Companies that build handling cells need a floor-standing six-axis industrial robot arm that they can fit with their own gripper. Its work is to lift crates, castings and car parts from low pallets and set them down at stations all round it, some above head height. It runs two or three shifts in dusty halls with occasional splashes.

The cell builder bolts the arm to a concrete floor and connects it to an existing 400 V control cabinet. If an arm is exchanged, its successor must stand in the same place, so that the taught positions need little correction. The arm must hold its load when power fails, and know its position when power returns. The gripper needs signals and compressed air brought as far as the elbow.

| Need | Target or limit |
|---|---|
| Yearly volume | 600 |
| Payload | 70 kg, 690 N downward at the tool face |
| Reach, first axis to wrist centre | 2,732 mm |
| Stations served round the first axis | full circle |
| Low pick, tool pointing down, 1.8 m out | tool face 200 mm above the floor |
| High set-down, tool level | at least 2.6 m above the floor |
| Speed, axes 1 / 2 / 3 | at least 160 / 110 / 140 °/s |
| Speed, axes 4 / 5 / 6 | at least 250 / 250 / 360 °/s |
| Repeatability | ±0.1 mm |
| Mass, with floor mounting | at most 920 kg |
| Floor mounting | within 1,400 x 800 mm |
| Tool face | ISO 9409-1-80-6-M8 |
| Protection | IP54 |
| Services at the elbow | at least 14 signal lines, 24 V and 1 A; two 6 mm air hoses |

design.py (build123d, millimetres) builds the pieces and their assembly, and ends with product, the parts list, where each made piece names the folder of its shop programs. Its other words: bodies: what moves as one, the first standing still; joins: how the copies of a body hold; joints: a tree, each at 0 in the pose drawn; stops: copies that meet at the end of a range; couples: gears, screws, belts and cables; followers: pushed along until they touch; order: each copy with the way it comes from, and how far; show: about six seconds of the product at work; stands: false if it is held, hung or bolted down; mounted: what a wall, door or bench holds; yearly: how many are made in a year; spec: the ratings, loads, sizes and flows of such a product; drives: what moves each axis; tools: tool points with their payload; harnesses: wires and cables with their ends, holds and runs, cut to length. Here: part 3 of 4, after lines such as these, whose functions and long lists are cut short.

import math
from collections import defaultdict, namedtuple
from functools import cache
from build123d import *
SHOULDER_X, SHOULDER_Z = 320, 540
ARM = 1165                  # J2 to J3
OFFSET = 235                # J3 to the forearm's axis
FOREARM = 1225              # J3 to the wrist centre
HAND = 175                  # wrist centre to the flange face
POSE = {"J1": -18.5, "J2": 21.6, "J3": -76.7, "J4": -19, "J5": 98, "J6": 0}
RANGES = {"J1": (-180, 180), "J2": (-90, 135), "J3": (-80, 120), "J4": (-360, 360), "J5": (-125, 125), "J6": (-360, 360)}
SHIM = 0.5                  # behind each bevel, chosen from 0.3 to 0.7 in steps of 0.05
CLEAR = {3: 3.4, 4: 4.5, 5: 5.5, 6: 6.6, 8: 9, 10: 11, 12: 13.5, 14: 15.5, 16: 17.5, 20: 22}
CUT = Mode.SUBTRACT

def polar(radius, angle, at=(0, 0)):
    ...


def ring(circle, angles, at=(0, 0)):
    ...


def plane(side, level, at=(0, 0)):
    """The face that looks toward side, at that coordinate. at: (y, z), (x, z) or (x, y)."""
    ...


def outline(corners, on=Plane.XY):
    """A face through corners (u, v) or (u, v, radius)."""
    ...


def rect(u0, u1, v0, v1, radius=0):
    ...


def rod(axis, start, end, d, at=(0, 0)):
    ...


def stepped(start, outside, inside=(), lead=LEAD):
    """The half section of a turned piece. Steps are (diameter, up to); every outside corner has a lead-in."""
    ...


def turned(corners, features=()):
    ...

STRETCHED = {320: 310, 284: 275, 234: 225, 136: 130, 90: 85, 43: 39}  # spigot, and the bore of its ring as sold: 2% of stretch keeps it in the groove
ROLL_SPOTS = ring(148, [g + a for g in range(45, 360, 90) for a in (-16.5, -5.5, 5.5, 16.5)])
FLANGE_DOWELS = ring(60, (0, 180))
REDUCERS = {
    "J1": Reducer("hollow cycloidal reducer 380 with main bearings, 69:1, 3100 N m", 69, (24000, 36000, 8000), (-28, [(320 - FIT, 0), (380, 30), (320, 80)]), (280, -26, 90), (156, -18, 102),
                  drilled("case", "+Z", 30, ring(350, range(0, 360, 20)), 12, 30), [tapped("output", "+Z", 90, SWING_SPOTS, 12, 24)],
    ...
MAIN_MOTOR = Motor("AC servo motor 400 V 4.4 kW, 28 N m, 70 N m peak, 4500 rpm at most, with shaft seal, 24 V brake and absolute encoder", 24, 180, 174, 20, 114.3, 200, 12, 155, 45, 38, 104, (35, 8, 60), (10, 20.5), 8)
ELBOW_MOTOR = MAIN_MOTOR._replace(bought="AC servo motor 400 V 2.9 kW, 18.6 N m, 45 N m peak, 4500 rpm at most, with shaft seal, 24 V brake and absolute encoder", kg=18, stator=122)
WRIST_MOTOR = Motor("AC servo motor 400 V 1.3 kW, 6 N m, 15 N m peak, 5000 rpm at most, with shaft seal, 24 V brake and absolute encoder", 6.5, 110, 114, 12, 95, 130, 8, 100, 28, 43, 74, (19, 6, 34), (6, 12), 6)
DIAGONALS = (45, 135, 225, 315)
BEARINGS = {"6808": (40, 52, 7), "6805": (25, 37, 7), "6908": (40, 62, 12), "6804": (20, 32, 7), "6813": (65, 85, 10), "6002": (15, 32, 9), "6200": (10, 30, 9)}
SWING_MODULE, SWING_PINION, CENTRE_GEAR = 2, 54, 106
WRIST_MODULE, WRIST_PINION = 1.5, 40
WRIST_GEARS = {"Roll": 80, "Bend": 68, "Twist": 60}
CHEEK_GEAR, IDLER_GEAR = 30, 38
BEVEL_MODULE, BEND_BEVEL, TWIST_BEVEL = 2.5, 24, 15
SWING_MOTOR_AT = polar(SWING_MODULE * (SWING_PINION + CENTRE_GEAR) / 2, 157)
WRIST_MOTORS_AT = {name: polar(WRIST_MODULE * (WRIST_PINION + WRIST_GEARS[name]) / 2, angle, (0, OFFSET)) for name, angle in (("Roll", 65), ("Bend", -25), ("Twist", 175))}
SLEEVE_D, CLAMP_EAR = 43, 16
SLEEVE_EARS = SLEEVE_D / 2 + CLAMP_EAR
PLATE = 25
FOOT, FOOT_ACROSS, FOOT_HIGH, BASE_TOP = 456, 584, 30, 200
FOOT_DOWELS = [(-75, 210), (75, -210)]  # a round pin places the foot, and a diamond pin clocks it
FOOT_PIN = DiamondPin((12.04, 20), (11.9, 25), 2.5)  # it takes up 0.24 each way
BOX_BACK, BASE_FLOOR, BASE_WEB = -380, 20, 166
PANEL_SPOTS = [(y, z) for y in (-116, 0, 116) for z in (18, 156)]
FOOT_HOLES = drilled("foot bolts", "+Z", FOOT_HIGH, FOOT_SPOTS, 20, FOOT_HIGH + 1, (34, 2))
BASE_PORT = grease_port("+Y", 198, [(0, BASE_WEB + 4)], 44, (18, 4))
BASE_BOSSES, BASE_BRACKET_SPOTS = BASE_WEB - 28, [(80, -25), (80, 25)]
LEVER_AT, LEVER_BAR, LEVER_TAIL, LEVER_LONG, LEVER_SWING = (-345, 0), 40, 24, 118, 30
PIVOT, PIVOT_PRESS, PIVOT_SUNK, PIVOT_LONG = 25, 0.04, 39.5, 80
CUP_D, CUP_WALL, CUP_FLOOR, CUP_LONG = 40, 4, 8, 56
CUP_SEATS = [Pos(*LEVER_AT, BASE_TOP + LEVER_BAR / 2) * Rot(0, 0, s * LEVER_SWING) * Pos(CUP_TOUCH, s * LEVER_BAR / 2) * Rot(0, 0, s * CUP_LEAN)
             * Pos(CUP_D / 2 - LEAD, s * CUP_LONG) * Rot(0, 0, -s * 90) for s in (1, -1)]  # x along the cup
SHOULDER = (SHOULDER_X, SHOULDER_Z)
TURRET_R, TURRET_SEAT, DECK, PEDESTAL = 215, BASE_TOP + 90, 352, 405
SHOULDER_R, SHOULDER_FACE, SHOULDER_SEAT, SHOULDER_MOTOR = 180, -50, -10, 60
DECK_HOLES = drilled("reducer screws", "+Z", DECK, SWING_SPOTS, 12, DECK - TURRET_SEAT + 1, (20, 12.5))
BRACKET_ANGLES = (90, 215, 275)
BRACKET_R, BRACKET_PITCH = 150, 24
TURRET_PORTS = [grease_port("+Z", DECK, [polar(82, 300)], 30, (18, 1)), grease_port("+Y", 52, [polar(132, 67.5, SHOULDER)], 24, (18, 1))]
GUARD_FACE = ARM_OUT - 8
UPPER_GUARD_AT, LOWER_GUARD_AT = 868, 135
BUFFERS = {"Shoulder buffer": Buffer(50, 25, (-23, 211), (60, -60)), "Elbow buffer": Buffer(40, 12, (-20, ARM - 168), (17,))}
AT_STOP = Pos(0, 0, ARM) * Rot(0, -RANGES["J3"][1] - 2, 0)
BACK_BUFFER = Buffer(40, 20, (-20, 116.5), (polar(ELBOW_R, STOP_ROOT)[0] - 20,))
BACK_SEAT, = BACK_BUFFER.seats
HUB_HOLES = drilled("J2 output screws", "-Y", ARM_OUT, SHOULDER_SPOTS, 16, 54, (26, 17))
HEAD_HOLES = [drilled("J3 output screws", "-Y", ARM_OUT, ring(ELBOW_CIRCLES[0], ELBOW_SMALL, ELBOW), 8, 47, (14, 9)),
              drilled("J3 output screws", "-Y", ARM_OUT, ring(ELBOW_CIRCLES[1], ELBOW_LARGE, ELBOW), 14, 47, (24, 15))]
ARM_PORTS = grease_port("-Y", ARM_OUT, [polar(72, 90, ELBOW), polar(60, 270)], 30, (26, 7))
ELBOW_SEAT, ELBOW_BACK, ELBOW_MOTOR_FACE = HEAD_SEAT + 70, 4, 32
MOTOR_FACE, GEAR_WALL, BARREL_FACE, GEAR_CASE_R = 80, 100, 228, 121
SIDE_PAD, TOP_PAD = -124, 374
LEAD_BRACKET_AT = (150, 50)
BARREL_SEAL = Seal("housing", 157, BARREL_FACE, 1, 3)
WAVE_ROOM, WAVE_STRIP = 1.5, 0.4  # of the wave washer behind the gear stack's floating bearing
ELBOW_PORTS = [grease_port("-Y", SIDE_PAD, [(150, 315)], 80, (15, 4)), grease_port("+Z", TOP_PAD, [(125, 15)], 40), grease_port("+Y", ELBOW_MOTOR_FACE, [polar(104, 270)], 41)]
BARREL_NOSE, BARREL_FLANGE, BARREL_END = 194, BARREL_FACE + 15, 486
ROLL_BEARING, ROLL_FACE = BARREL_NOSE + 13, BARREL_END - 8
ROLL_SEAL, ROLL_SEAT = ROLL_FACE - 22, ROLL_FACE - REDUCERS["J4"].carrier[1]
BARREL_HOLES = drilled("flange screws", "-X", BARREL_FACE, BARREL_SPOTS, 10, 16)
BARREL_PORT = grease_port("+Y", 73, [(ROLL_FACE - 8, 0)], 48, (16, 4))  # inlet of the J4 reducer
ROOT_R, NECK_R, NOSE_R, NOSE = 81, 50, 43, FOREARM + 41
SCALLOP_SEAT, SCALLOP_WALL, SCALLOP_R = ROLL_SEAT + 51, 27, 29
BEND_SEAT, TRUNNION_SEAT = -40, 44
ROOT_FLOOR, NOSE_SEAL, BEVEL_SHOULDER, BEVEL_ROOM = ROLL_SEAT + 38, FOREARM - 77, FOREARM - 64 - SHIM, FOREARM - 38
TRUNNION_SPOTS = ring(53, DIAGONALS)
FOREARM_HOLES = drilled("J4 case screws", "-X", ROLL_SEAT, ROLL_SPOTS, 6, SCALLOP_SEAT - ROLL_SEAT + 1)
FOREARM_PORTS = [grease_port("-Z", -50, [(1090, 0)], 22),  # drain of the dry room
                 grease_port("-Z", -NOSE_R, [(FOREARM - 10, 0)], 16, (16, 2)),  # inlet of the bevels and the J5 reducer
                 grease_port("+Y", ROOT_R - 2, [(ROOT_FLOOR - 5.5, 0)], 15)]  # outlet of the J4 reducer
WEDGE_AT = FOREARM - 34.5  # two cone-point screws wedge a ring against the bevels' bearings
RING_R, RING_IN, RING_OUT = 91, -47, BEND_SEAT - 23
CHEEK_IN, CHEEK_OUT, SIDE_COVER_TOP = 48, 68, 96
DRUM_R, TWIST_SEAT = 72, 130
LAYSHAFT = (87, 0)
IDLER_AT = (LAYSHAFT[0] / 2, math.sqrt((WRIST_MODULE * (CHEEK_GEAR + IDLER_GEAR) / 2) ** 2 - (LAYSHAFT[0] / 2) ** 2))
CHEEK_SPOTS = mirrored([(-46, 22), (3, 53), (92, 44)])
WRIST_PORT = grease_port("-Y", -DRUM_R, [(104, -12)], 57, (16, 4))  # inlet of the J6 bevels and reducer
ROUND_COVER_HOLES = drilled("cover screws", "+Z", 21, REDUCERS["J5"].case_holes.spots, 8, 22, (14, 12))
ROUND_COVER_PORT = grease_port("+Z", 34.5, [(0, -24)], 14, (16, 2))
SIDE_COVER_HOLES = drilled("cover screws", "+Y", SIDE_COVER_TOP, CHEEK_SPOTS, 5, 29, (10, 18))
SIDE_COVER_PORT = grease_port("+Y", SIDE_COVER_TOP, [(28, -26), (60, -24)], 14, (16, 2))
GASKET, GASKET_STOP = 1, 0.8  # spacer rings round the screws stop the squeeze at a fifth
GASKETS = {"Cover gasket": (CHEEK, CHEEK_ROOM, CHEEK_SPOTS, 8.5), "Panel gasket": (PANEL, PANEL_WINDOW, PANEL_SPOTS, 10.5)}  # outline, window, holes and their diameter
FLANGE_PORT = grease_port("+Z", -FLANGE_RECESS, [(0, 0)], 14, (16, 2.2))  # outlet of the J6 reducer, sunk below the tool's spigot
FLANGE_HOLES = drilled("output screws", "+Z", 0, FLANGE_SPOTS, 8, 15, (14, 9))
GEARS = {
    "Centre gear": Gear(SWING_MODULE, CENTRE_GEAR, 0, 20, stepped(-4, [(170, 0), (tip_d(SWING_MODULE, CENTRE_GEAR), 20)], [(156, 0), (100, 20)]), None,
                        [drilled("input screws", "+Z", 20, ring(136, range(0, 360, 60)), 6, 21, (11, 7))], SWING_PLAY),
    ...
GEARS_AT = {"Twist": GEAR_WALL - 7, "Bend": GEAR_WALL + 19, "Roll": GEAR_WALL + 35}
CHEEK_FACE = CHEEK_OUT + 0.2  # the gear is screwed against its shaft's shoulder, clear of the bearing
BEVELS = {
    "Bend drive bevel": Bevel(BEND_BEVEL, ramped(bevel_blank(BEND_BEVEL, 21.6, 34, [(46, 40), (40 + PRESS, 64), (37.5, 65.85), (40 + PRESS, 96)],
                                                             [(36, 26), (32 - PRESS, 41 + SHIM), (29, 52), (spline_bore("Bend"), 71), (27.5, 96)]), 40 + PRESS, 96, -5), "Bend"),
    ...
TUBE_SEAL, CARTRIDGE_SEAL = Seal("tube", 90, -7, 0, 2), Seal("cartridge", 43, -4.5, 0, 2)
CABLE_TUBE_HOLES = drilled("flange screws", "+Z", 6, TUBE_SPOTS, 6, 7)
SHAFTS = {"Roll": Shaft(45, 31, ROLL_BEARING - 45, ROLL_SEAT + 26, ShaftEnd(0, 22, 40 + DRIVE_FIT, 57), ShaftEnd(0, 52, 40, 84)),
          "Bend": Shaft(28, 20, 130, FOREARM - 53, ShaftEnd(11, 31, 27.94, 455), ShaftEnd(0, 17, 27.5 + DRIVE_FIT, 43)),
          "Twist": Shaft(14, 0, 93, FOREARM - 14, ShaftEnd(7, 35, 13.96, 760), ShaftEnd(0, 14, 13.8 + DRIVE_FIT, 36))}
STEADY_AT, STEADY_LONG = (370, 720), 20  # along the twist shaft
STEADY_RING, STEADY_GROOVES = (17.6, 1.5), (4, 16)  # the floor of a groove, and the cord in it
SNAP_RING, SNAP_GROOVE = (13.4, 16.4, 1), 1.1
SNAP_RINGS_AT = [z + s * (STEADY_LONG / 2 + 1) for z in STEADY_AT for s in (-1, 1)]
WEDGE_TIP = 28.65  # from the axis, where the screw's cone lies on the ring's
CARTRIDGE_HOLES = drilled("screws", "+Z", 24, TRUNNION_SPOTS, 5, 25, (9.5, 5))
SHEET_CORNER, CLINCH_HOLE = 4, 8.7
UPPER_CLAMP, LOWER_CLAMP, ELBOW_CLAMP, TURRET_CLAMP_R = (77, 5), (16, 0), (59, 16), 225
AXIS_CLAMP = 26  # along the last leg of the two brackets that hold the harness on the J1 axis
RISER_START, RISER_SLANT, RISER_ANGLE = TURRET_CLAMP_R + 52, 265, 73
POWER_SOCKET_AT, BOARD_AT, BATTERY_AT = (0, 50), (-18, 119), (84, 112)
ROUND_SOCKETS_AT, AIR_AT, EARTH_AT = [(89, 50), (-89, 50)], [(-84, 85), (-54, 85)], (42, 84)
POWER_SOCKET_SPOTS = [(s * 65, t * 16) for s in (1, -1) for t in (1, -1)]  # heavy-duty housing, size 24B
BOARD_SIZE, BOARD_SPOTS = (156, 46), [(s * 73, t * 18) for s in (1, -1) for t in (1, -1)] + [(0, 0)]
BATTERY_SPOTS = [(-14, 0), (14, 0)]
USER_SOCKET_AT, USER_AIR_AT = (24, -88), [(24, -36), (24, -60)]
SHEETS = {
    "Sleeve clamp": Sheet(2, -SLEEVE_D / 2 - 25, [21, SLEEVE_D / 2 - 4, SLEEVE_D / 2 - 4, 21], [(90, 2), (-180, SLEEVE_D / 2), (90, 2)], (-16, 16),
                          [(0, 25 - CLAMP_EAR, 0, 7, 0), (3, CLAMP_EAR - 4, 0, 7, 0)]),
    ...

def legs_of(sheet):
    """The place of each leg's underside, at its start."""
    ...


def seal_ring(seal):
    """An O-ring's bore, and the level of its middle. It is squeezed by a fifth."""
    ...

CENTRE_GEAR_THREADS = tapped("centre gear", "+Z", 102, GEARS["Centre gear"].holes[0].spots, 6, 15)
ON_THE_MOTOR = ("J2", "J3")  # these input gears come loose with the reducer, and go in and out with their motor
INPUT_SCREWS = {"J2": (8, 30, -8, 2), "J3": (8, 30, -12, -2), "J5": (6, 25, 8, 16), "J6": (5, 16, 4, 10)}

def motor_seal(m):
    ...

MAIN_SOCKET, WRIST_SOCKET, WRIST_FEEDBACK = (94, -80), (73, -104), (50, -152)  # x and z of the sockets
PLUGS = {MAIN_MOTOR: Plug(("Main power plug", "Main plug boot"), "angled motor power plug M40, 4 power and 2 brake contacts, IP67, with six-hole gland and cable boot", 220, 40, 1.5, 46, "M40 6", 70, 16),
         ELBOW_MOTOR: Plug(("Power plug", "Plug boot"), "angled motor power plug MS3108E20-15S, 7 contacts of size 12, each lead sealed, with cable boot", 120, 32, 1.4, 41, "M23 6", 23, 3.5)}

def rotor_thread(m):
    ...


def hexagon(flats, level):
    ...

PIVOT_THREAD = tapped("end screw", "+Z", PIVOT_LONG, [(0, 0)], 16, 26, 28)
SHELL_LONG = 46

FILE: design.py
@cache
def nut(size, flats, thick):
    with BuildPart() as piece:
        extrude(hexagon(flats, 0), thick)
        Hole(size / 2)
    return piece.part


@cache
def make_earth_nut():
    return nut(6, 10, 5.2) + turned([(3, 5.2), (4.7, 5.2), (4, 7), (3, 7)])


@cache
def make_earth_stud():
    return turned([(0, 0), (3, 0), (3, 15.4), (2.4, 16), (0, 16)])


@cache
def make_clinch_nut():
    return turned(stepped(-0.9, [(CLINCH_HOLE, 0), (11, 4)], [(6, 4)], 0))


@cache
def make_bronze_bush():
    return turned(stepped(0, [(36.05, 20)], [(SHAFTS["Bend"].d + 0.02, 20)]))


@cache
def make_spacer():
    with BuildPart() as spacer:
        extrude(hexagon(5.5, 0), 10)
        add(rod("Z", -4, 0, 3))
        add(rod("Z", 3, 10, 3), mode=CUT)
    return spacer.part


@cache
def make_battery():
    with BuildPart() as pack:
        extrude(outline(rect(-9, 9, -28, 28, 3)), 18)
        extrude(outline(rect(-18, 18, -6, 6, 3)), 2)
        with Locations(*BATTERY_SPOTS):
            Hole(CLEAR[3] / 2)
    return pack.part


# ------------------------------------------------------------------ the links' frames
FOOT_FRAME = Pos(0, 0, PLATE)
TURRET = FOOT_FRAME * Rot(0, 0, POSE["J1"])

LOWER = TURRET * Pos(SHOULDER_X, 0, SHOULDER_Z) * Rot(0, POSE["J2"], 0)
UPPER = LOWER * Pos(0, 0, ARM) * Rot(0, -POSE["J3"], 0)
BARREL = UPPER * Pos(0, 0, OFFSET)
ROLL = BARREL * Rot(POSE["J4"], 0, 0)
CENTRE = ROLL * Pos(FOREARM, 0, 0)
BEND = CENTRE * Rot(0, -POSE["J5"], 0)
TWIST = BEND * Rot(POSE["J6"], 0, 0)

BLUE, BLACK, STEEL, ZINC = "#1b55a8 paint", "#1c1c1c paint", "steel", "zinc steel"
IRON, LIGHT, GEAR_STEEL, MILD = "ductile iron", "aluminium A356", "case-hardening steel 16MnCr5", "mild steel S235"
MADE = {
    "Floor plate": (MILD, "#e6e4dc paint"), "Base": (IRON, BLUE), "Turret": (IRON, BLUE), "Lower arm": (IRON, BLUE),
    **{name: (LIGHT, BLUE) for name in ("Elbow housing", "Barrel", "Forearm", "Wrist body", "Round cover", "Side cover")},
    **{name: (GEAR_STEEL, STEEL) for name in (*GEARS, *BEVELS)},
    **{name: ("steel C45", "blackened steel") for name in ("Cable tube", "Bearing cartridge", "Idler pin", "Thrust ring")},
    **{name: ("steel C45", STEEL) for name in ("Roll tube", "Bend tube", "Twist shaft")},
    "Tool flange": ("steel C45", "#b39a45 zinc steel"), "Steady bush": ("sintered bronze", "bronze"), "Encoder board": ("FR4", "green plastic"),
    **{name: (MILD, BLACK) for name in ("Upper guard", "Lower guard", "Riser bracket")}, "Elbow bracket": ("structural steel S355", BLACK),
    **{name: (MILD, BLUE) for name in ("Turret bracket", "Socket bracket")},
    **{name: (MILD, ZINC) for name in ("Sleeve clamp", "Connector plate", "Base bracket")},
    **{name: ("rubber NBR", "black rubber") for name in GASKETS},
    "Seal carrier": ("aluminium 6061-T6", "aluminium"), "Stop lever": ("alloy steel 42CrMo4", ZINC), "Crush cup": (MILD, ZINC),
    "Cartridge shim": ("stainless steel 304", "stainless steel"), "Lead bracket": (MILD, BLACK),
}
pieces = {name: {"folder": name.lower().replace(" ", "_"), "material": material, "finish": finish} for name, (material, finish) in MADE.items()}
places, bodies, joins, joints, couples, drives = defaultdict(list), defaultdict(list), [], [], [], []


def on(frame, side, level, at=(0, 0), turn=0):
    return frame * plane(side, level, at).location * Rot(0, 0, turn)


def point(frame, *xyz):
    return [round(v, 3) for v in (frame * Pos(*xyz)).position]


def way(frame, *xyz):
    return [round(v, 7) for v in ((frame * Pos(*(xyz or (0, 0, 1)))).position - frame.position).normalized()]


def put(name, body, place, **bought):
    """Places a copy on a body and gives its name. A bought piece brings its description."""
    if bought:
        pieces[name] = bought
    places[name].append(place)
    bodies[body].append(copy := f"{name}-{len(places[name])}")
    return copy


def place_of(copy):
    name, _, number = copy.rpartition("-")
    return places[name][int(number) - 1]


def step(copies, frame, travel):
    """They come along the frame's z axis: from above it, or from below if travel is negative."""
    return {"put": [copies] if isinstance(copies, str) else list(copies), "from": way(frame, 0, 0, travel), "travel": abs(travel)}


def bench(name, steps, frame, travel):
    return [{"group": name, "steps": steps}, step("@" + name, frame, travel)]


def threads_of(*features):
    return [{"male": False, "d": f.d, "pitch": f.pitch, "from": [*at, f.level], "to": [*at, f.level - f.thread]} for f in features if f.thread for at in f.spots]


def thread(male, d, pitch, start, end):
    return {"male": male, "d": d, "pitch": pitch, "from": [0, 0, start], "to": [0, 0, end]}


def screws(size, length, body, frame, spots=((0, 0),)):
    name = f"M{size}x{length}"
    finish = BLUE if name in ("M8x50", "M14x50", "M16x60", "M12x40", "M12x70", "M8x35", "M10x35", "M6x20", "M6x65") else ZINC if size <= 6 else "blackened steel"
    return step([put("Screw " + name, body, frame * Pos(*at, 0), bought=f"ISO4762 {name} class {12.9 if size > 6 else 10.9} with locking patch", finish=finish) for at in spots], frame, length + 2)


def screws_in(holes, length, body, frame, side=None, level=None):
    """Screws for a row of clearance holes; side and level, if the heads bear on the far face."""
    size = next(s for s, d in CLEAR.items() if d == holes.d)
    seats = [on(frame, side or holes.side, level or holes.level, at) * Pos(0, 0, -holes.sunk[1] if holes.sunk else 0) for at in holes.spots]
    return step([screws(size, length, body, seat)["put"][0] for seat in seats], seats[0], length + 2)


def washers(name, bought, body, seats, finish="blackened steel", **more):
    return step([put(name, body, seat, bought=bought, finish=finish, **more) for seat in seats], seats[0], 25)


def plugs(body, frame, *ports):
    seats = [on(frame, p.side, p.level, at) * Pos(0, 0, -p.sunk[1] if p.sunk else 0) for p in ports for at in p.spots]
    return [step(put("Grease plug", body, seat, bought="screw plug M10x1 with captive sealing ring", finish=BLUE, material="steel", grams=7, threads=[thread(True, 10, 1, 0, -8)]), seat, 20) for seat in seats]


def bearing(number, place, inner, outer):
    """inner and outer: the body, and the copy that the ring is pressed to, or None where it floats. Their two seals close the ways between the nested shafts."""
    name = "sealed ball bearing {}-2RS C3 ({} x {} x {})".format(number, *BEARINGS[number]) if number in ("6804", "6805", "6808", "6908") else \
        "ball bearing {} C3 ({} x {} x {})".format(number, *BEARINGS[number])
    rings = [put(f"Bearing {number} {ring_} ring", body, place, bought=name, finish=STEEL) for ring_, (body, _) in (("inner", inner), ("outer", outer))]
    joins.extend([ring_, seat, "press"] for ring_, (_, seat) in zip(rings, (inner, outer)) if seat)
    return rings


def seal_on(seal, body, frame):
    bore, level = seal_ring(seal)
    size = f"{round(bore, 1) if seal.way else STRETCHED[seal.d]:g}x{seal.cord}"
    bought = "ORING " + size if seal.way else f"O-ring {size} NBR 70, drawn stretched into its groove"
    return step(put("O ring " + size, body, frame * Pos(0, 0, level), bought=bought, material="rubber NBR", finish="black rubber"), frame, 40 * (seal.way or math.copysign(1, level)))


def shaft_seal(sizes, body, place, seat):
    name = "x".join(map(str, sizes))
    joins.append([copy := put("Lip seal " + name, body, place, bought=f"radial shaft seal {name} NBR", material="rubber NBR", finish="black rubber"), seat, "press"])
    return copy


def flat_part(name, bought, body, place, material="steel", **more):
    return put(name, body, place, bought=bought, material=material, finish="blackened steel", **more)


def hinge(name, parent, body, frame):
    joints.append({"name": name, "type": "hinge", "on": parent, "moves": body, "at": point(frame, 0, 0, 0), "axis": way(frame)})
    if name in RANGES:
        joints[-1]["range"] = [round(end - POSE[name], 1) for end in RANGES[name]]


def reducer(joint, frame, case_body, carrier_body, input_body, case_turn=0, carrier_turn=0, input_place=None):
    """Places the three parts of a reducer, and gives the steps that make it ready on the bench, with its O-rings."""
    unit = REDUCERS[joint]
    frames = {"case": frame * Rot(0, 0, case_turn), "carrier": frame * Rot(0, 0, carrier_turn), "input": input_place or frame}
    owners = {"case": case_body, "carrier": carrier_body, "input": input_body}
    holes = {"case": [unit.case_holes], "carrier": unit.carrier_holes, "input": [CENTRE_GEAR_THREADS] * (joint == "J1")}
    parts = [put(f"{joint} reducer {part}", owners[part], frames[part], bought=unit.bought, material="steel", finish=BLUE if part == "case" else STEEL,
                 grams=grams, threads=threads_of(*holes[part])) for part, grams in zip(frames, unit.grams)]
    return [{"put": parts[:2] if joint in ON_THE_MOTOR else parts}, *[seal_on(s, owners[s.part], frame) for s in unit.seals]]


MOTORS = {"Main": MAIN_MOTOR, "Elbow": ELBOW_MOTOR, "Wrist": WRIST_MOTOR}
# N m rated and peak: the lesser of the reducer's rating and the motor's torque times the ratio at 85%; degrees a second.
RATINGS = {"J1": (3100, 7700, 180), "J2": (4590, 11480, 123), "J3": (1570, 3920, 160), "J4": (410, 1030, 300), "J5": (410, 1030, 286), "J6": (245, 610, 412)}
COUPLED = {"J5": {"with": "J4"}, "J6": {"with": "J5"}}  # the J6 motor turns with J4 as well as with J5
servos = {}


def motor(joint, kind, body, rotor_body, frame, rotor_place):
    m = MOTORS[kind]
    socket = [{"male": True, "d": PLUGS[m].thread, "pitch": PLUGS[m].pitch, "from": [MAIN_SOCKET[0], 0, MAIN_SOCKET[1]], "to": [MAIN_SOCKET[0] + 14, 0, MAIN_SOCKET[1]]}] if m in PLUGS else []
    parts = [put(f"{kind} motor {part}", body, frame, bought=m.bought, finish=BLACK, material="aluminium", grams=round(1000 * m.kg * share), threads=threads)
             for part, share, threads in (("stator", 0.58, socket), ("brake", 0.17, []), ("encoder", 0.03, []))]
    parts.append(put(f"{kind} motor rotor", rotor_body, rotor_place, bought=m.bought, finish=STEEL, material="steel", grams=round(220 * m.kg), threads=threads_of(rotor_thread(m))))
    hinge(rotor_body, body, rotor_body, frame)
    drives.append({"joint": joint, "by": [parts[0], parts[3]], **dict(zip(("rated", "peak", "speed"), RATINGS[joint])), "brake": True, **COUPLED.get(joint, {})})
    servos[joint] = (m, body, frame, parts)
    return [{"put": parts}, seal_on(motor_seal(m), body, frame)]


def motor_screws(joint):
    m, body, frame, _ = servos[joint]
    return screws(m.screw, {MAIN_MOTOR: 35, ELBOW_MOTOR: 45, WRIST_MOTOR: 25}[m], body, on(frame, "-Z", -m.flange), ring(m.circle, DIAGONALS))


def input_screw(joint, body, frame):
    size, length, _, seat = INPUT_SCREWS[joint]
    return {**screws(size, length, body, frame * Pos(0, 0, seat)), "travel": 130}


def input_gear(joint, body, frame):
    return [step(f"{joint} reducer input-1", frame, 60), input_screw(joint, body, frame)]


def meshed(first, teeth, second, mate_teeth, bevel=False):
    """The second gear's place, turned so that its teeth fall in the gaps of the first."""
    a, b = first.position, second.position
    axes = [Vector(way(first)), Vector(way(second))]
    touch = a + axes[0] + axes[1] if bevel else a + (b - a) * (teeth / (teeth + mate_teeth))
    angles = [math.degrees(math.atan2(p.Y, p.X)) for p in (Plane(f).to_local_coords(touch) for f in (first, second))]
    sense = math.copysign(1, axes[0].cross(touch - a).dot(axes[1].cross(touch - b)))
    return second * Rot(0, 0, (angles[1] - (sense * angles[0] * teeth + 180) / mate_teeth) % (360 / mate_teeth))


def geared(follower, driver, ratio, *between, **more):
    couples.append({"follows": follower, "drive": driver, "ratio": ratio, "between": list(between), **more})


def from_carrier(joint):
    """An input's turns against the fixed carrier, for each of its turns against the case."""
    return REDUCERS[joint].ratio / (REDUCERS[joint].ratio - 1)


def pinion_steps(name, body, place, seat, screw_length):
    m = GEARS[name].drive
    end = flat_part(f"End washer M{m.end_screw}", f"shaft end washer for M{m.end_screw}", body, place * Pos(0, 0, seat))
    return [step(put(name, body, place), place, 70), step(end, place, 30), screws(m.end_screw, screw_length, body, place * Pos(0, 0, seat + m.end_screw / 2))]


def bracket(name, body, frame, size, length, on_washers=False):
    s = SHEETS[name]
    copy, seats = put(name, body, frame), [frame * legs_of(s)[leg] * Pos(u, v, 0) * Rot(180, 0, 0) for leg, u, v, d, _ in s.holes if d == CLINCH_HOLE]
    nuts = [put("Clinch nut", body, seat, bought="CLINCH M6", finish=ZINC) for seat in seats]
    joins.extend([each, copy, "press"] for each in nuts)
    fitted = bench(name.lower(), [{"put": [copy]}, step(nuts, seats[0], 10)], frame, 30) if nuts else [step(copy, frame, 30 if body != "base" else 160)]
    spots = [(s.start + u, v) for leg, u, v, d, pitch in s.holes if leg == 0 and not pitch and d != CLINCH_HOLE]
    if on_washers:
        fitted.append(washers("Washer M6", "ISO7089 M6", body, [frame * Pos(*at, s.t) for at in spots], ZINC))
    return [*fitted, screws(size, length, body, frame * Pos(0, 0, s.t + 1.6 * on_washers), spots)]


def upon(copy, leg, at, turn=0, under=False):
    """A place on the top of a bracket's leg, or under it."""
    s = SHEETS[copy.rpartition("-")[0]]
    return place_of(copy) * legs_of(s)[leg] * (Pos(*at, 0) * Rot(180, 0, 0) if under else Pos(*at, s.t)) * Rot(0, 0, turn)


# ------------------------------------------------------------------ the six axes
j1 = on(FOOT_FRAME, "+Z", BASE_TOP)
j2 = on(TURRET, "-Y", SHOULDER_SEAT, SHOULDER)
j3 = on(UPPER, "-Y", ELBOW_SEAT)
j4 = on(BARREL, "+X", ROLL_SEAT)
j5 = on(CENTRE, "-Y", RING_OUT)
j6 = on(BEND, "+X", TWIST_SEAT)
hinge("J1", "base", "turret", j1)
hinge("J2", "turret", "lower arm", j2 * Rot(180, 0, 0))
hinge("J3", "lower arm", "elbow", j3)
hinge("J4", "elbow", "forearm", j4)
hinge("J5", "forearm", "wrist", j5)
hinge("J6", "wrist", "flange", j6)

# ------------------------------------------------------------------ base and J1
centre_gear = j1 * Pos(0, 0, REDUCERS["J1"].sleeve[2])
swing_motor = on(TURRET, "-Z", PEDESTAL, SWING_MOTOR_AT, -90)
swing_pinion = meshed(centre_gear, CENTRE_GEAR, swing_motor, SWING_PINION)
cable_tube = on(FOOT_FRAME, "+Z", BASE_WEB)
pivot = j1 * Pos(*LEVER_AT, 0)
foot_pins = [on(FOOT_FRAME, "+Z", -FOOT_PIN.shank[1], (x, y), math.degrees(math.atan2(y, x))) for x, y in FOOT_DOWELS]
cups = [on(FOOT_FRAME * seat, "+X", 0) for seat in CUP_SEATS]
order = [
    {"put": [put("Floor plate", "base", FOOT_FRAME)]},
    step([put("Dowel", "base", foot_pins[0], bought="ISO2338 12x45"),
          flat_part("Diamond pin", "hardened and ground diamond locating pin, shank 12 u6 x 20, head 11.9 x 25", "base", foot_pins[1])], j1, 40),
    *bench("base", [{"put": [put("Base", "base", FOOT_FRAME)]}, *bracket("Base bracket", "base", on(FOOT_FRAME, "-Z", BASE_BOSSES, turn=180), 8, 16),
                    step(flat_part("Pivot pin", "hardened pull dowel 25x80, 0.04 oversize, tapped M16", "base", pivot * Pos(0, 0, -PIVOT_SUNK), threads=threads_of(PIVOT_THREAD)), j1, 50),
                    *[s for at in cups for s in (step(put("Crush cup", "base", at), at, 20), {**screws(8, 20, "base", at * Pos(0, 0, CUP_FLOOR)), "travel": 80})]], j1, 60),
    screws_in(FOOT_HOLES, 50, "base", FOOT_FRAME),
    step(put("Stop lever", "stop lever", pivot), j1, 50),
    washers("Washer M16", "ISO7089 M16", "base", [pivot * Pos(0, 0, PIVOT_LONG - PIVOT_SUNK)], ZINC),
    screws(16, 25, "base", pivot * Pos(0, 0, PIVOT_LONG - PIVOT_SUNK + 3)),
    *bench("cable tube", [{"put": [put("Cable tube", "base", cable_tube)]}, seal_on(TUBE_SEAL, "base", cable_tube)], j1, 80),
    screws_in(CABLE_TUBE_HOLES, 14, "base", cable_tube),
    *bench("J1 reducer", reducer("J1", j1, "base", "turret", "centre gear", carrier_turn=POSE["J1"]), j1, 220),
    screws_in(REDUCERS["J1"].case_holes, 50, "base", j1),
    step(put("Centre gear", "centre gear", centre_gear), j1, 90),
    screws_in(GEARS["Centre gear"].holes[0], 25, "centre gear", centre_gear),
    *bench("turret", [{"put": [put("Turret", "turret", TURRET)]}, step(shaft_seal((90, 110, 12), "turret", on(TURRET, "-Z", DECK - 6), "Turret-1"), j1, -150)], j1, 180),
    screws_in(DECK_HOLES, 70, "turret", TURRET),
    *bench("J1 motor", [*motor("J1", "Main", "turret", "swing rotor", swing_motor, swing_pinion), *pinion_steps("Swing pinion", "swing rotor", swing_pinion, 88, 50)], j1, 130),
    motor_screws("J1"),
]
joins += [[pin, seat, "press"] for pin, seat in (("Dowel-1", "Floor plate-1"), ("Diamond pin-1", "Floor plate-1"), ("Pivot pin-1", "Base-1"))]
hinge("stop lever", "base", "stop lever", pivot * Pos(0, 0, LEVER_BAR / 2))
joints[-1]["range"] = [-LEVER_SWING, LEVER_SWING]
stops = [{"joint": "stop lever", "at": s * LEVER_SWING, "between": ["Stop lever-1", f"Crush cup-{k}"]} for k, s in ((1, 1), (2, -1))]
followers = [{"joint": "stop lever", "between": ["Stop lever-1", "Turret-1"], "pushed": True}]
hinge("centre gear", "turret", "centre gear", j1)
geared("centre gear", "J1", -REDUCERS["J1"].ratio - 1, "J1 reducer input-1", "J1 reducer carrier-1", unit=True)
geared("swing rotor", "centre gear", CENTRE_GEAR / SWING_PINION, "Swing pinion-1", "Centre gear-1")

# ------------------------------------------------------------------ J2 and the lower arm
shoulder_motor = on(TURRET, "-Y", SHOULDER_MOTOR, SHOULDER, 180)
buffers = [(name, b, on(LOWER, "+X" if x > 0 else "-X", x, b.at)) for name, b in BUFFERS.items() for x in b.seats]
buffers.append(("Upper elbow buffer", BACK_BUFFER, on(LOWER * AT_STOP, "+X", BACK_SEAT, BACK_BUFFER.at)))
order += [
    *bench("J2 reducer", reducer("J2", j2, "turret", "lower arm", "shoulder rotor", carrier_turn=-POSE["J2"]), j2, 120),
    screws_in(REDUCERS["J2"].case_holes, 45, "turret", j2),
    *bench("J2 motor", [*motor("J2", "Main", "turret", "shoulder rotor", shoulder_motor, shoulder_motor * Rot(0, 0, 180)), *input_gear("J2", "shoulder rotor", j2)], j2, -130),
    motor_screws("J2"),
    *bench("lower arm", [{"put": [put("Lower arm", "lower arm", LOWER)]},
                         *[step(put(name, "lower arm", at, bought=f"stop buffer {b.d} x {b.high}, polyurethane rubber 95 Shore A, with M8 stud", material="rubber", finish="black rubber",
                                    threads=[thread(True, 8, 1.25, 0, -10)]), at, 15) for name, b, at in buffers]], j2, 120),
    screws_in(HUB_HOLES, 60, "lower arm", LOWER),
]
geared("shoulder rotor", "J2", -REDUCERS["J2"].ratio, "J2 reducer input-1", "J2 reducer carrier-1", unit=True)

# ------------------------------------------------------------------ the gear trains of the wrist, each tooth in its gap
bend_input = on(CENTRE, "-Y", 0)
bend_bevel = meshed(bend_input, BEND_BEVEL, on(CENTRE, "-X", 0), BEND_BEVEL, True)
cross_shaft = on(CENTRE, "+Y", 0)
twist_bevel = meshed(cross_shaft, TWIST_BEVEL, on(CENTRE, "-X", 0), TWIST_BEVEL, True)
idler = meshed(cross_shaft, CHEEK_GEAR, on(BEND, "+Y", 0, IDLER_AT), IDLER_GEAR)
layshaft = meshed(idler, IDLER_GEAR, on(BEND, "+Y", 0, LAYSHAFT), CHEEK_GEAR)
twist_input = meshed(layshaft, TWIST_BEVEL, on(BEND, "+X", LAYSHAFT[0]), TWIST_BEVEL, True)
line = {name: bevel * Rot(180, 0, 0) * Pos(0, 0, -FOREARM) for name, bevel in (("Bend", bend_bevel), ("Twist", twist_bevel))} | {"Roll": on(BARREL, "+X", 0)}


def along(x, train="Roll"):
    return line[train] * Pos(0, 0, x)


# As at J2, J3 and J6, the turns of these two reducers' inputs count from the case, which here is the output.
hinge("roll shaft", "forearm", "roll shaft", j4)
hinge("bend input", "wrist", "bend input", j5)
hinge("bend shaft", "forearm", "bend shaft", along(BEVEL_SHOULDER))
hinge("twist input", "wrist", "twist input", j6)
hinge("layshaft", "wrist", "layshaft", layshaft * Pos(0, 0, TRUNNION_SEAT))
hinge("idler", "wrist", "idler", idler * Pos(0, 0, CHEEK_OUT))
hinge("cross shaft", "forearm", "cross shaft", cross_shaft * Pos(0, 0, TRUNNION_SEAT))
hinge("twist shaft", "forearm", "twist shaft", along(BEVEL_SHOULDER))

# ------------------------------------------------------------------ J3, the gear case and J4
elbow_motor = on(UPPER, "-Y", ELBOW_MOTOR_FACE, turn=180)
order += [
    *bench("elbow", [
        {"put": [put("Elbow housing", "elbow", UPPER)]},
        *bench("J3 reducer", reducer("J3", j3, "elbow", "lower arm", "elbow rotor", carrier_turn=-POSE["J3"]), j3, 150),
        screws_in(REDUCERS["J3"].case_holes, 40, "elbow", j3),
        *bench("J3 motor", [*motor("J3", "Elbow", "elbow", "elbow rotor", elbow_motor, elbow_motor * Rot(0, 0, 180)), *input_gear("J3", "elbow rotor", j3)], j3, -180),
        motor_screws("J3")], j3, -120),
    *[screws_in(holes, 50, "lower arm", LOWER) for holes in HEAD_HOLES],
    # Each gear takes its bearings on its hub while it lies on the anvil. A forked plate under its disc then pushes their outer rings into the next gear, so that no force passes the balls.
    # The stack is pressed onto the barrel's shaft by the roll gear's rim, and all go into the housing as one.
    # The barrel's bearing locates the stack; the last one floats in the housing, and a wave washer behind it preloads them all.
    step(flat_part("Wave washer", f"bearing preload wave washer 31x36.4x{WAVE_STRIP}, 3.1 free, 60 N", "elbow", along(GEARS_AT["Twist"] - WAVE_ROOM), "spring steel", flexible=True), j4, 170),
    seal_on(BARREL_SEAL, "elbow", along(0)),
    *bench("barrel", [
        {"put": [put("Barrel", "elbow", BARREL)]},
        step(bearing("6908", along(ROLL_BEARING), ("roll shaft", "Roll tube-1"), ("elbow", "Barrel-1")), j4, -40),
        step(flat_part("Bore circlip 62", "circlip DIN 472 62", "elbow", along(ROLL_BEARING - 2.05), "spring steel", flexible=True), j4, -30),
        step(shaft_seal((55, 72, 8), "elbow", on(BARREL, "-X", BARREL_NOSE + 8), "Barrel-1"), j4, -30),
        step(put("Roll tube", "roll shaft", along(SHAFTS["Roll"].start)), j4, 350),
        step(shaft_seal((40, 55, 7), "elbow", along(ROLL_SEAL), "Barrel-1"), j4, 100),
        *bench("gear stack", [
            {"put": [put("Roll gear", "roll shaft", along(GEARS_AT["Roll"]))]},
            *bench("bend gear", [{"put": [put("Bend gear", "bend shaft", along(GEARS_AT["Bend"], "Bend"))]},
                                 *[step(bearing("6808", along(GEARS_AT["Roll"] + x), ("bend shaft", "Bend gear-1"), ("roll shaft", "Roll gear-1")), j4, 30) for x in (0, 7)]], j4, -50),
            *bench("twist gear", [{"put": [put("Twist gear", "twist shaft", along(GEARS_AT["Twist"], "Twist"))]},
                                  step(bearing("6805", along(GEARS_AT["Bend"]), ("twist shaft", "Twist gear-1"), ("bend shaft", "Bend gear-1")), j4, 20),
                                  step(bearing("6805", along(GEARS_AT["Twist"]), ("twist shaft", "Twist gear-1"), ("elbow", None)), j4, -20)], j4, -30)], j4, -70)], j4, 170),
    screws_in(BARREL_HOLES, 35, "elbow", BARREL, "+X", BARREL_FLANGE),
    *bench("J4 reducer", reducer("J4", j4, "forearm", "elbow", "roll shaft", case_turn=POSE["J4"]), j4, 60),
    screws_in(REDUCERS["J4"].carrier_holes[0], 70, "elbow", j4),
]

# ------------------------------------------------------------------ forearm and wrist, built on a bench
def shim(bore, outside, body, place, travel):
    """Each of the six bevels has one. It is chosen with a setting gauge, which brings the bevel's apex onto its mate's axis; backlash and marking prove it."""
    return step(flat_part(f"Shim {bore}x{outside}", f"shim ring {bore}x{outside}x{SHIM}, from a set of 0.3 to 0.7", body, place), place, travel)


def cartridge(number, body, shaft_body, frame, shaft_place):
    """A cross shaft in its two bearings. The joint with the forearm is open to the outside, and is sealed."""
    housing, axle, outside = f"Bearing cartridge-{number}", f"Cross shaft-{number}", body == "forearm"
    heads = frame * Pos(0, 0, CARTRIDGE_HOLES.level - CARTRIDGE_HOLES.sunk[1])
    near, far = (bearing("6002", frame * Pos(0, 0, z), (shaft_body, axle), (body, housing)) for z in (-9, 15))
    # The near bearing is pressed onto the bare shaft, and a forked plate behind the bevel pushes its outer ring home. The far one goes on by a sleeve that bears on both its rings.
    return [*bench(f"cartridge {number}", [
        {"put": [put("Bearing cartridge", body, frame)]},
        *bench(f"cross shaft {number}", [{"put": [put("Cross shaft", shaft_body, shaft_place)]}, step(near, frame, 50)], frame, -60),
        step(far, frame, 30), step(put("Cartridge shim", body, frame), frame, -40), *([seal_on(CARTRIDGE_SEAL, body, frame)] if outside else [])], frame, 70),
        *([washers("Bonded seal M5", "bonded seal washer 5.7x9x1", body, [heads * Pos(*at, 0) for at in TRUNNION_SPOTS], material="steel")] if outside else []),
        screws(5, 30, body, heads * Pos(0, 0, 1 * outside), TRUNNION_SPOTS)]


def cheek_gear(body, frame):
    return [step(put("Cheek gear", body, frame * Pos(0, 0, CHEEK_FACE)), frame, 30), step(flat_part("End washer M5", "shaft end washer for M5", body, frame * Pos(0, 0, CHEEK_FACE + 13)), frame, 20),
            screws(5, 12, body, frame * Pos(0, 0, CHEEK_FACE + 15.5))]


def clip(size, body, place):
    return step(flat_part(f"Circlip {size}", f"circlip DIN 471 {size}", body, place, "spring steel", flexible=True), place, 25)


def steady(z):
    """A bush with its O-rings, threaded on from the twist shaft's rear end between two snap rings."""
    frame = along(SHAFTS["Twist"].start, "Twist")
    place = frame * Pos(0, 0, z - STEADY_LONG / 2)
    bush = put("Steady bush", "bend shaft", place)
    rings = [put("O ring 17x1.5", "bend shaft", place * Pos(0, 0, at), bought="O-ring 17x1.5 NBR 90, drawn stretched into its groove", material="rubber NBR", finish="black rubber") for at in STEADY_GROOVES]
    joins.extend([ring_, seat, "press"] for ring_ in rings for seat in (bush, "Bend tube-1"))
    rear, front = (step(flat_part("Snap ring", "flat-wire snap ring for a 14 mm shaft, without lugs", "twist shaft", frame * Pos(0, 0, at - SNAP_RING[2] / 2), "spring steel", flexible=True), j4, -at - 20)
                   for at in SNAP_RINGS_AT if abs(at - z) < STEADY_LONG)
    return [front, *bench(f"steady {z}", [{"put": [bush]}, step(rings[0], j4, -10), step(rings[1], j4, 10)], j4, -z - 30), rear]


idler_pin = on(BEND, "+Y", CHEEK_OUT, IDLER_AT)
round_cover = on(BEND, "-Y", RING_OUT - 10)
side_cover = BEND * Pos(0, GASKET_STOP, 0)
flange = on(TWIST, "+X", HAND)
wedges = [on(ROLL, side, s * WEDGE_TIP, (WEDGE_AT, 0)) for side, s in (("+Z", 1), ("-Z", -1))]
wrist_steps = [
    {"put": [put("Forearm", "forearm", ROLL)]},
    step(shaft_seal((40, 55, 7), "forearm", along(NOSE_SEAL), "Forearm-1"), j4, 160),
    shim(50, 62, "forearm", along(BEVEL_SHOULDER), 160),
    *bench("drive bevels", [
        {"put": [put("Bend drive bevel", "bend shaft", bend_bevel)]},
        step(put("Bend tube", "bend shaft", along(SHAFTS["Bend"].start, "Bend")), j4, -60),
        step(put("Thrust ring", "forearm", along(FOREARM - 40)), j4, -1100),
        *[step(bearing("6908", bend_bevel * Pos(0, 0, z), ("bend shaft", "Bend drive bevel-1"), ("forearm", None)), j4, -1100) for z in (40, 52)],
        {**clip(40, "bend shaft", bend_bevel * Pos(0, 0, 64.05)), "travel": 1100},
        shim(27, 32, "bend shaft", bend_bevel * Pos(0, 0, 41), -40),  # the J6 bevel rides in the J5 bevel, and is set after it
        *bench("twist bevel", [
            {"put": [put("Twist drive bevel", "twist shaft", twist_bevel)]},
            *[step(bearing("6804", twist_bevel * Pos(0, 0, z), ("twist shaft", "Twist drive bevel-1"), ("bend shaft", "Bend drive bevel-1")), twist_bevel, 30) for z in (27, 34)],
            clip(20, "twist shaft", twist_bevel * Pos(0, 0, 41.05)),
            step(put("Twist shaft", "twist shaft", along(SHAFTS["Twist"].start, "Twist")), j4, -50),
            *[s for z in STEADY_AT[::-1] for s in steady(z)]], j4, 1130)], j4, 1200),
    *[step(flat_part("Wedge screw", "cone-point set screw ISO 4027 M6x12 with locking and sealing patch", "forearm", at, threads=[thread(True, 6, 1, 12, 2.25)]), at, 25) for at in wedges],
    step(put("End cap", "forearm", on(ROLL, "+X", NOSE), bought="end cap seal 68x8 NBR", material="rubber NBR", finish="light grey rubber"), j4, 60),
    *bench("seal carrier", [{"put": [put("Seal carrier", "forearm", along(ROOT_FLOOR))]},  # it closes the J4 reducer's room, and its bush keeps the long bend tube from whirling
                            step(put("Bronze bush", "forearm", along(ROOT_FLOOR), bought="sintered bronze bush 28x36x20", material="sintered bronze", finish="bronze"), j4, -30),
                            step(shaft_seal((28, 42, 8), "forearm", on(ROLL, "-X", ROOT_FLOOR + 30), "Seal carrier-1"), j4, 30)], j4, -510),
    *bench("wrist body", [{"put": [put("Wrist body", "wrist", BEND)]}, step(shaft_seal((65, 80, 8), "wrist", on(BEND, "+Y", CHEEK_OUT - 18), "Wrist body-1"), idler, 30)], j6, 200),
    *bench("J5 reducer", [*reducer("J5", j5, "wrist", "forearm", "bend input", case_turn=POSE["J5"]), shim(19, 26, "bend input", bend_input * Pos(0, 0, BEVELS["Bend input bevel"].flats[2]), -20),
                          step(put("Bend input bevel", "bend input", bend_input), j5, -40), input_screw("J5", "bend input", j5)], j5, 80),
    screws_in(REDUCERS["J5"].carrier_holes[0], 55, "forearm", j5),
    step(put("Round cover", "wrist", round_cover), j5, 40),
    screws_in(ROUND_COVER_HOLES, 35, "wrist", round_cover),
    *cartridge(1, "forearm", "cross shaft", on(CENTRE, "+Y", TRUNNION_SEAT), cross_shaft),
    step(bearing("6813", on(BEND, "+Y", CHEEK_OUT - 10), ("forearm", None), ("wrist", "Wrist body-1")), idler, 40),
    *cartridge(2, "wrist", "layshaft", on(BEND, "+Y", TRUNNION_SEAT, LAYSHAFT), layshaft),
    *cheek_gear("cross shaft", cross_shaft),
    *cheek_gear("layshaft", layshaft),
    step(put("Idler pin", "wrist", idler_pin), idler, 40),
    *bench("idler", [{"put": [put("Idler gear", "idler", idler * Pos(0, 0, CHEEK_OUT + 2))]},
                     step(bearing("6200", idler_pin * Pos(0, 0, 4), ("wrist", "Idler pin-1"), ("idler", "Idler gear-1")), idler, 20),
                     step(flat_part("Bore circlip 30", "circlip DIN 472 30", "idler", idler_pin * Pos(0, 0, 13.05), "spring steel", flexible=True), idler, 20)], idler, 30),
    clip(10, "wrist", idler_pin * Pos(0, 0, 13.05)),
    step(put("Cover gasket", "wrist", on(BEND, "+Y", CHEEK_OUT)), idler, 40),
    step([flat_part("Spacer ring", "spacer ring 5.3x8x0.8", "wrist", on(BEND, "+Y", CHEEK_OUT, at)) for at in CHEEK_SPOTS], idler, 20),
    step(put("Side cover", "wrist", side_cover), idler, 40),
    screws_in(SIDE_COVER_HOLES, 20, "wrist", side_cover),
    *bench("J6 reducer", [*reducer("J6", j6, "wrist", "flange", "twist input", carrier_turn=POSE["J6"], input_place=twist_input * Pos(0, 0, TWIST_SEAT - LAYSHAFT[0])),
                          step([flat_part("Flange dowel", "hardened and ground diamond locating pin, shank 6 r6 x 9, head 5.97 x 11", "flange", flange * Pos(*at, -23)) for at in FLANGE_DOWELS], j6, 20),
                          shim(14, 20, "twist input", twist_input * Pos(0, 0, BEVELS["Twist input bevel"].flats[2]), -20),
                          step(put("Twist input bevel", "twist input", twist_input), j6, -30), input_screw("J6", "twist input", j6)], j6, 50),
    screws_in(REDUCERS["J6"].case_holes, 20, "wrist", j6),
    step(put("Tool flange", "flange", flange), j6, 30),
    screws_in(FLANGE_HOLES, 16, "flange", flange),
]

joins += [[*pair, "press"] for pair in (
    ("End cap-1", "Forearm-1"), ("Idler pin-1", "Wrist body-1"), ("Seal carrier-1", "Forearm-1"), ("Bronze bush-1", "Seal carrier-1"),
    ("Roll tube-1", "Roll gear-1"), ("Bend tube-1", "Bend drive bevel-1"), ("Twist shaft-1", "Twist drive bevel-1"),
    ("Bend input bevel-1", "J5 reducer input-1"), ("Twist input bevel-1", "J6 reducer input-1"), *[(f"Cross shaft-{k}", f"Cheek gear-{k}") for k in (1, 2)],
    *[(f"Flange dowel-{k}", "J6 reducer carrier-1") for k in (1, 2)])]
# The motors are not yet in, so the gears turn freely, and can be rocked through the motors' openings until each spline enters.
order += bench("forearm", wrist_steps, j4, 480)
order += [{"put": [copy], "path": [[70 * v for v in way(j4)], [80 * v for v in way(ROLL, 0, *at)]]}
          for copy, at in zip(screws_in(FOREARM_HOLES, 65, "forearm", ROLL, "+X", SCALLOP_SEAT)["put"], ROLL_SPOTS)]

for joint, train, turn, length in (("J4", "Roll", 0, 50), ("J5", "Bend", 0, 35), ("J6", "Twist", 90, 20)):
    frame, body, name = on(UPPER, "+X", MOTOR_FACE, WRIST_MOTORS_AT[train], turn), train.lower() + " rotor", train + " pinion"
    pinion = meshed(line[train], WRIST_GEARS[train], frame, WRIST_PINION)
    order += [*bench(joint + " motor", [*motor(joint, "Wrist", "elbow", body, frame, pinion), *pinion_steps(name, body, pinion, GEARS[name].end, length)], j4, -260), motor_screws(joint)]

# The wrist is a differential: the bend and twist rotors also turn with J4, and the cross shaft with J5. Each couple names its main drive only
geared("elbow rotor", "J3", REDUCERS["J3"].ratio, "J3 reducer input-1", "J3 reducer carrier-1", unit=True)
geared("roll shaft", "J4", REDUCERS["J4"].ratio - 1, "J4 reducer input-1", "J4 reducer carrier-1", unit=True)
geared("bend input", "J5", REDUCERS["J5"].ratio - 1, "J5 reducer input-1", "J5 reducer carrier-1", unit=True)
geared("bend shaft", "bend input", from_carrier("J5"), "Bend drive bevel-1", "Bend input bevel-1")
geared("twist input", "J6", -REDUCERS["J6"].ratio, "J6 reducer input-1", "J6 reducer carrier-1", unit=True)
geared("layshaft", "twist input", -1, "Cross shaft-2", "Twist input bevel-1")
geared("idler", "layshaft", -CHEEK_GEAR / IDLER_GEAR, "Idler gear-1", "Cheek gear-2")
geared("cross shaft", "idler", -IDLER_GEAR / CHEEK_GEAR, "Cheek gear-1", "Idler gear-1")
geared("twist shaft", "cross shaft", 1, "Twist drive bevel-1", "Cross shaft-1")
for train, teeth in WRIST_GEARS.items():
    geared(train.lower() + " rotor", train.lower() + " shaft", -teeth / WRIST_PINION * (from_carrier("J4") if train == "Roll" else 1), train + " pinion-1", train + " gear-1")

order += [*plugs("base", FOOT_FRAME, BASE_PORT), *plugs("turret", TURRET, *TURRET_PORTS), *plugs("lower arm", LOWER, ARM_PORTS), *plugs("elbow", UPPER, *ELBOW_PORTS),
          *plugs("elbow", BARREL, BARREL_PORT), *plugs("forearm", ROLL, *FOREARM_PORTS), *plugs("wrist", BEND, WRIST_PORT),
          *plugs("wrist", round_cover, ROUND_COVER_PORT), *plugs("wrist", side_cover, SIDE_COVER_PORT), *plugs("flange", flange, FLANGE_PORT)]


# ------------------------------------------------------------------ brackets, clamps and sockets
def lock_nut(size, body, place, wall):
    seat = place * Pos(0, 0, -wall - 4)
    return step(put(f"Lock nut M{size}", body, seat, bought=f"panel lock nut M{size}x1", material="brass", finish="nickel", threads=[thread(False, size, 1, 0, 4)]), place, -15)


def round_socket(body, place, wall):
    socket = put("Round socket", body, place, bought="M23 panel socket, 17 pins, M20x1 thread", material="brass", finish="nickel", grams=45, threads=[thread(True, 20, 1, 0, -10)])
    return [step(socket, place, 20), lock_nut(20, body, place, wall)]


def user_socket(body, place, wall):
    socket = put("User socket", body, place, bought="M23 bulkhead socket, 17 pins, M25x1 thread, closed body with gland for 8 cables of 4.2, IP67", material="brass", finish="nickel", grams=110,
                 threads=[thread(True, 25, 1, 0, -9)])
    return [step(socket, place, 30), {**lock_nut(25, body, place, wall), "travel": 26}]


def air_fitting(body, place, wall):
    fitting = put("Air fitting", body, place, bought="push-in bulkhead fitting for 6 mm hose, M14x1", material="brass", finish="nickel", grams=25, threads=[thread(True, 14, 1, 0, -10)])
    return [step(fitting, place, 20), lock_nut(14, body, place, wall)]


order += [
    *bracket("Riser bracket", "turret", on(TURRET, "+Z", DECK, turn=BRACKET_ANGLES[0] + 180), 8, 16),
    *[s for a in BRACKET_ANGLES[1:] for s in bracket("Turret bracket", "turret", on(TURRET, "+Z", DECK, polar(BRACKET_R - 14, a), a), 8, 16)],
    *bracket("Lower guard", "lower arm", on(LOWER, "-Y", GUARD_FACE, (0, LOWER_GUARD_AT), 90), 6, 12),
    *bracket("Upper guard", "lower arm", on(LOWER, "-Y", GUARD_FACE, (0, UPPER_GUARD_AT), 90), 6, 12),
    *bracket("Elbow bracket", "elbow", on(UPPER, "-Y", SIDE_PAD, (192, OFFSET), 180), 6, 25, on_washers=True),
    *bracket("Lead bracket", "elbow", on(UPPER, "+Z", TOP_PAD, LEAD_BRACKET_AT, 180), 6, 14),
    *bracket("Socket bracket", "elbow", on(UPPER, "+Z", TOP_PAD, (184, 0), 180), 6, 14),
    *user_socket("elbow", upon("Socket bracket-1", 1, USER_SOCKET_AT, under=True), 3),
    *[s for at in USER_AIR_AT for s in air_fitting("elbow", upon("Socket bracket-1", 1, at), 3)],
]
boots = {}
for joint, turn in (("J1", 0), ("J2", 180), ("J3", 180)):
    m, body, frame, _ = servos[joint]
    p, seat = PLUGS[m], on(frame, "+X", MAIN_SOCKET[0], (0, MAIN_SOCKET[1]), turn)
    plug = put(p.names[0], body, seat, bought=p.bought, material="aluminium", finish="light grey paint", grams=p.grams, threads=[thread(False, p.thread, p.pitch, 0, 15)])
    boots[joint] = put(p.names[1], body, seat, bought=p.bought, material="PA6", finish="black plastic", grams=40)
    order.append(step([plug, boots[joint]], seat, 20))

CLAMPS = {  # body and place; the harness runs along each place's y axis
    "base": ("base", upon("Base bracket-1", 1, (AXIS_CLAMP, 0), 90, under=True)),
    "riser": ("turret", upon("Riser bracket-1", 2, (AXIS_CLAMP, 0), -90, under=True)),
    "foot": ("turret", upon("Riser bracket-1", 0, (RISER_START - TURRET_CLAMP_R, 0), 180)),
    "rear": ("turret", upon("Turret bracket-1", 0, (TURRET_CLAMP_R - BRACKET_R + 14, 0))),
    "side": ("turret", upon("Turret bracket-2", 0, (TURRET_CLAMP_R - BRACKET_R + 14, 0))),
    "low": ("lower arm", upon("Lower guard-1", 0, LOWER_CLAMP, -90)),
    "high": ("lower arm", upon("Upper guard-1", 0, UPPER_CLAMP, -90)),
    "elbow": ("elbow", upon("Elbow bracket-1", 2, ELBOW_CLAMP, 180)),
}
holds = {}
for hold, (body, seat) in CLAMPS.items():
    copy, middle = put("Sleeve clamp", body, seat), on(seat, "+Y", 0, (0, SLEEVE_D / 2))
    if hold == "riser":
        grip = put("Gaiter", body, middle, bought="wrap-around cable gaiter 35 to 91, cut to 307, NBR", material="rubber NBR", finish="black rubber")
    else:
        grip = put("Thin wrap" if hold == "base" else "Clamp wrap", body, middle, bought="self-fusing rubber tape, 60 wide", material="rubber", finish="black rubber")
    joins.append([grip, copy, "clamp"])
    holds[hold] = {"by": grip, "after": grip, "at": point(seat, 0, 0, SLEEVE_D / 2), "along": way(seat, 0, 1, 0)}
    steps = [step(copy, seat, 50), screws(6, {"low": 10, "high": 10, "elbow": 12}.get(hold, 8), body, seat * Pos(0, 0, 2), [(s * SLEEVE_EARS, 0) for s in (1, -1)])]
    order += [{"put": [grip], "in_place": "wound"}, *[{**s, "travel": 430} if hold == "base" else s for s in steps]]  # the base's clamp faces the connector plate's window
order.append({"put": [put("Cable tie", "elbow", on(CLAMPS["elbow"][1], "+Y", 18, (0, SLEEVE_D / 2 + 1.1), -25), bought="cable tie 4.8x200, heat-stabilised", material="PA6", finish="white plastic", grams=1)],
              "in_place": "wound"})
joins.append(["Cable tie-1", holds["elbow"]["by"], "tie"])

PANEL_SEAT = BOX_BACK - GASKET_STOP
outer, inner = on(FOOT_FRAME, "-X", PANEL_SEAT - 4), on(FOOT_FRAME, "+X", PANEL_SEAT)
board = inner * Pos(*BOARD_AT, 10)
panel_seat = lambda at: on(FOOT_FRAME, "-X", PANEL_SEAT - 4, at)
order += [
    step(put("Panel gasket", "base", on(FOOT_FRAME, "+X", BOX_BACK - GASKET)), outer, 30),
    washers("Panel spacer ring", "spacer ring 6.4x10x0.8", "base", [on(FOOT_FRAME, "-X", BOX_BACK, at) for at in PANEL_SPOTS], material="steel"),
    *bench("connector plate", [
        {"put": [put("Connector plate", "base", inner * Pos(-126, 0, -4))]},
        step(put("Earth stud", "base", inner * Pos(*EARTH_AT, -4), bought="STUD M6x16", finish=ZINC), outer, 20),
        step(put("Earth nut", "base", inner * Pos(*EARTH_AT, 1), bought="ISO7040 M6", finish=ZINC), inner, 20),  # it goes on after the earth lead's ring
        step(put("Power socket", "base", panel_seat(POWER_SOCKET_AT), bought="heavy-duty bulkhead socket 24B, modular, 8 contacts 40 A and 32 contacts 16 A, 400 V", material="aluminium", finish="grey paint", grams=420), outer, 30),
        screws(4, 8, "base", panel_seat(POWER_SOCKET_AT) * Pos(0, 0, 4), POWER_SOCKET_SPOTS),
        *[s for at in ROUND_SOCKETS_AT for s in round_socket("base", panel_seat(at), 4)],
        *[s for at in AIR_AT for s in air_fitting("base", panel_seat(at), 4)],
        step([put("Spacer", "base", board * Pos(*at, -10), bought="hexagon spacer M3x10, male and female", material="brass", finish="brass", grams=2,
                  threads=[thread(True, 3, 0.5, 0, -4), thread(False, 3, 0.5, 10, 3)]) for at in BOARD_SPOTS], inner, 15),
        step(put("Encoder board", "base", board), inner, 20),
        screws(3, 6, "base", board * Pos(0, 0, 1.6), BOARD_SPOTS),
        step(put("Battery", "base", inner * Pos(*BATTERY_AT, 0), bought="primary encoder battery ER6V 3.6 V 2 Ah in holder, with fuse and lead", material="ABS", finish="black plastic", grams=30), inner, 20),
        screws(3, 6, "base", inner * Pos(*BATTERY_AT, 2), BATTERY_SPOTS)], outer, 50),
    step([screws(6, 12, "base", panel_seat(at))["put"][0] for at in PANEL_SPOTS], outer, 15),
]
joins += [["Earth stud-1", "Connector plate-1", "press"]]

# ------------------------------------------------------------------ wiring
# Supply rails, all from the controller's cabinet, which holds the six servo amplifiers, the fuses and the stop circuit:
#   400 V three-phase from each amplifier: 16 A to J1 and J2, 10.5 A to J3, 6 A to J4, J5 and J6, by the power socket
#   earth from the same socket to each motor's frame, and to the stud on the connector plate
#   24 V from the brake outputs: 1.3 A to each large brake, 0.5 A to each small one, by two wires a brake; a stop drops contactors and brakes
#   5 V, 0.6 A, and six data pairs by the encoder socket to the encoder board, and on by one screened cable of three pairs an encoder
#   these cables' screens join the encoder's frame, the board's earthed mounting pads and pin 15 of the encoder socket
#   3.6 V from the battery through the board's diodes keeps the encoders' count
#   24 V user lines, 1 A each, and two air lines run from the base to the elbow
def led(frame, *points):
    return [point(frame, *p) for p in points]


def end(copy, by, frame, at, out, row, **more):
    return {"on": copy, "by": by, "at": point(frame, *at), "out": way(frame, *out), "row": way(frame, *row), **more}


def breakout(frame, at, along_):
    return {"at": point(frame, *at), "along": way(frame, *along_)}


def tied(leg, at, bundle, along_=(1, 0, 0)):
    frame = upon("Lead bracket-1", leg, at)
    return {"tie": "Lead bracket-1", **breakout(frame, (0, 0, bundle / 2), along_)}


def encoder_pins(axis):
    return [("+5V", "red"), ("GND", "black"), ("BAT", "orange"), ("GND", "brown"), (f"D{axis}P", "blue"), (f"D{axis}N", "white"), ("SCREEN", "screen")]


DOWN, ACROSS = (0, 0, -1), (1, 0, 0)
ends = {
    "power": end("Connector plate-1", "heavy-duty 40", place_of("Power socket-1"), (0, 0, -14), DOWN, ACROSS, drawn="Power socket-1", amps=16),
    "earth": end("Earth stud-1", "ring M6", inner, (*EARTH_AT, 0), (-1, 0, 0), (0, 0, 1)),
    "user in": end("Connector plate-1", "M23 17", place_of("Round socket-2"), (0, 0, -10), DOWN, ACROSS, drawn="Round socket-2", keyed="insert coded 20 degrees"),
    "user out": end("Socket bracket-1", "M23 17", place_of("User socket-1"), (0, 0, SHELL_LONG), (0, 0, 1), ACROSS, drawn="User socket-1"),
    **{f"air {k}": end(f"Air fitting-{k}", "fitting", place_of(f"Air fitting-{k}"), (0, 0, -14), DOWN, ACROSS) for k in (1, 2, 3, 4)},
}
# The two clamps on the J1 axis are 543 apart, so the harness twists 330 degrees a metre at most: it is made of fine single wires, and of cables no thicker than 5.8.
PAIR, ENCODER_CABLE = {"kind": "2x0.25 twisted-pair robot cable", "d": 4.2}, {"kind": "6x0.2 screened twisted-pair robot cable", "d": 5.8}
# Each M12 and M17 gland grips and seals one round jacket. That of a wrist motor's wires begins by the trunk, where a glue-lined shrink boot closes it: place and way
WRIST_CABLE = {"kind": "6x1.5 robot cable 600 V", "d": 9.5}
JACKETS = {"J4": ((-31, 61, 402), (-0.56, 0.83, 0)), "J5": ((-98, 68, 365), (-0.57, 0.77, -0.3)), "J6": ((-98, 32, 365), (-0.57, -0.77, -0.3))}
cables = [*[{**PAIR, "from": "user in", "to": "user out", "cores": [[f"USER{k}", str(k), str(k), "white", 1] for k in (first, first + 1)]} for first in range(1, 17, 2)],
          *[{"kind": "grey PU hose 6x4", "d": 6, "from": f"air {k + 2}", "to": f"air {k}"} for k in (1, 2)]]
MOTOR_CABLES = {MAIN_MOTOR: ("6 mm2", 16, 1.3), ELBOW_MOTOR: ("AWG12", 10.5, 1.3), WRIST_MOTOR: ("1.5 mm2", 6, 0.5)}  # size, motor and brake amps
wires = [["PE", "power.37", "earth.1", "4 mm2 green-yellow flex 600 V", 0]]
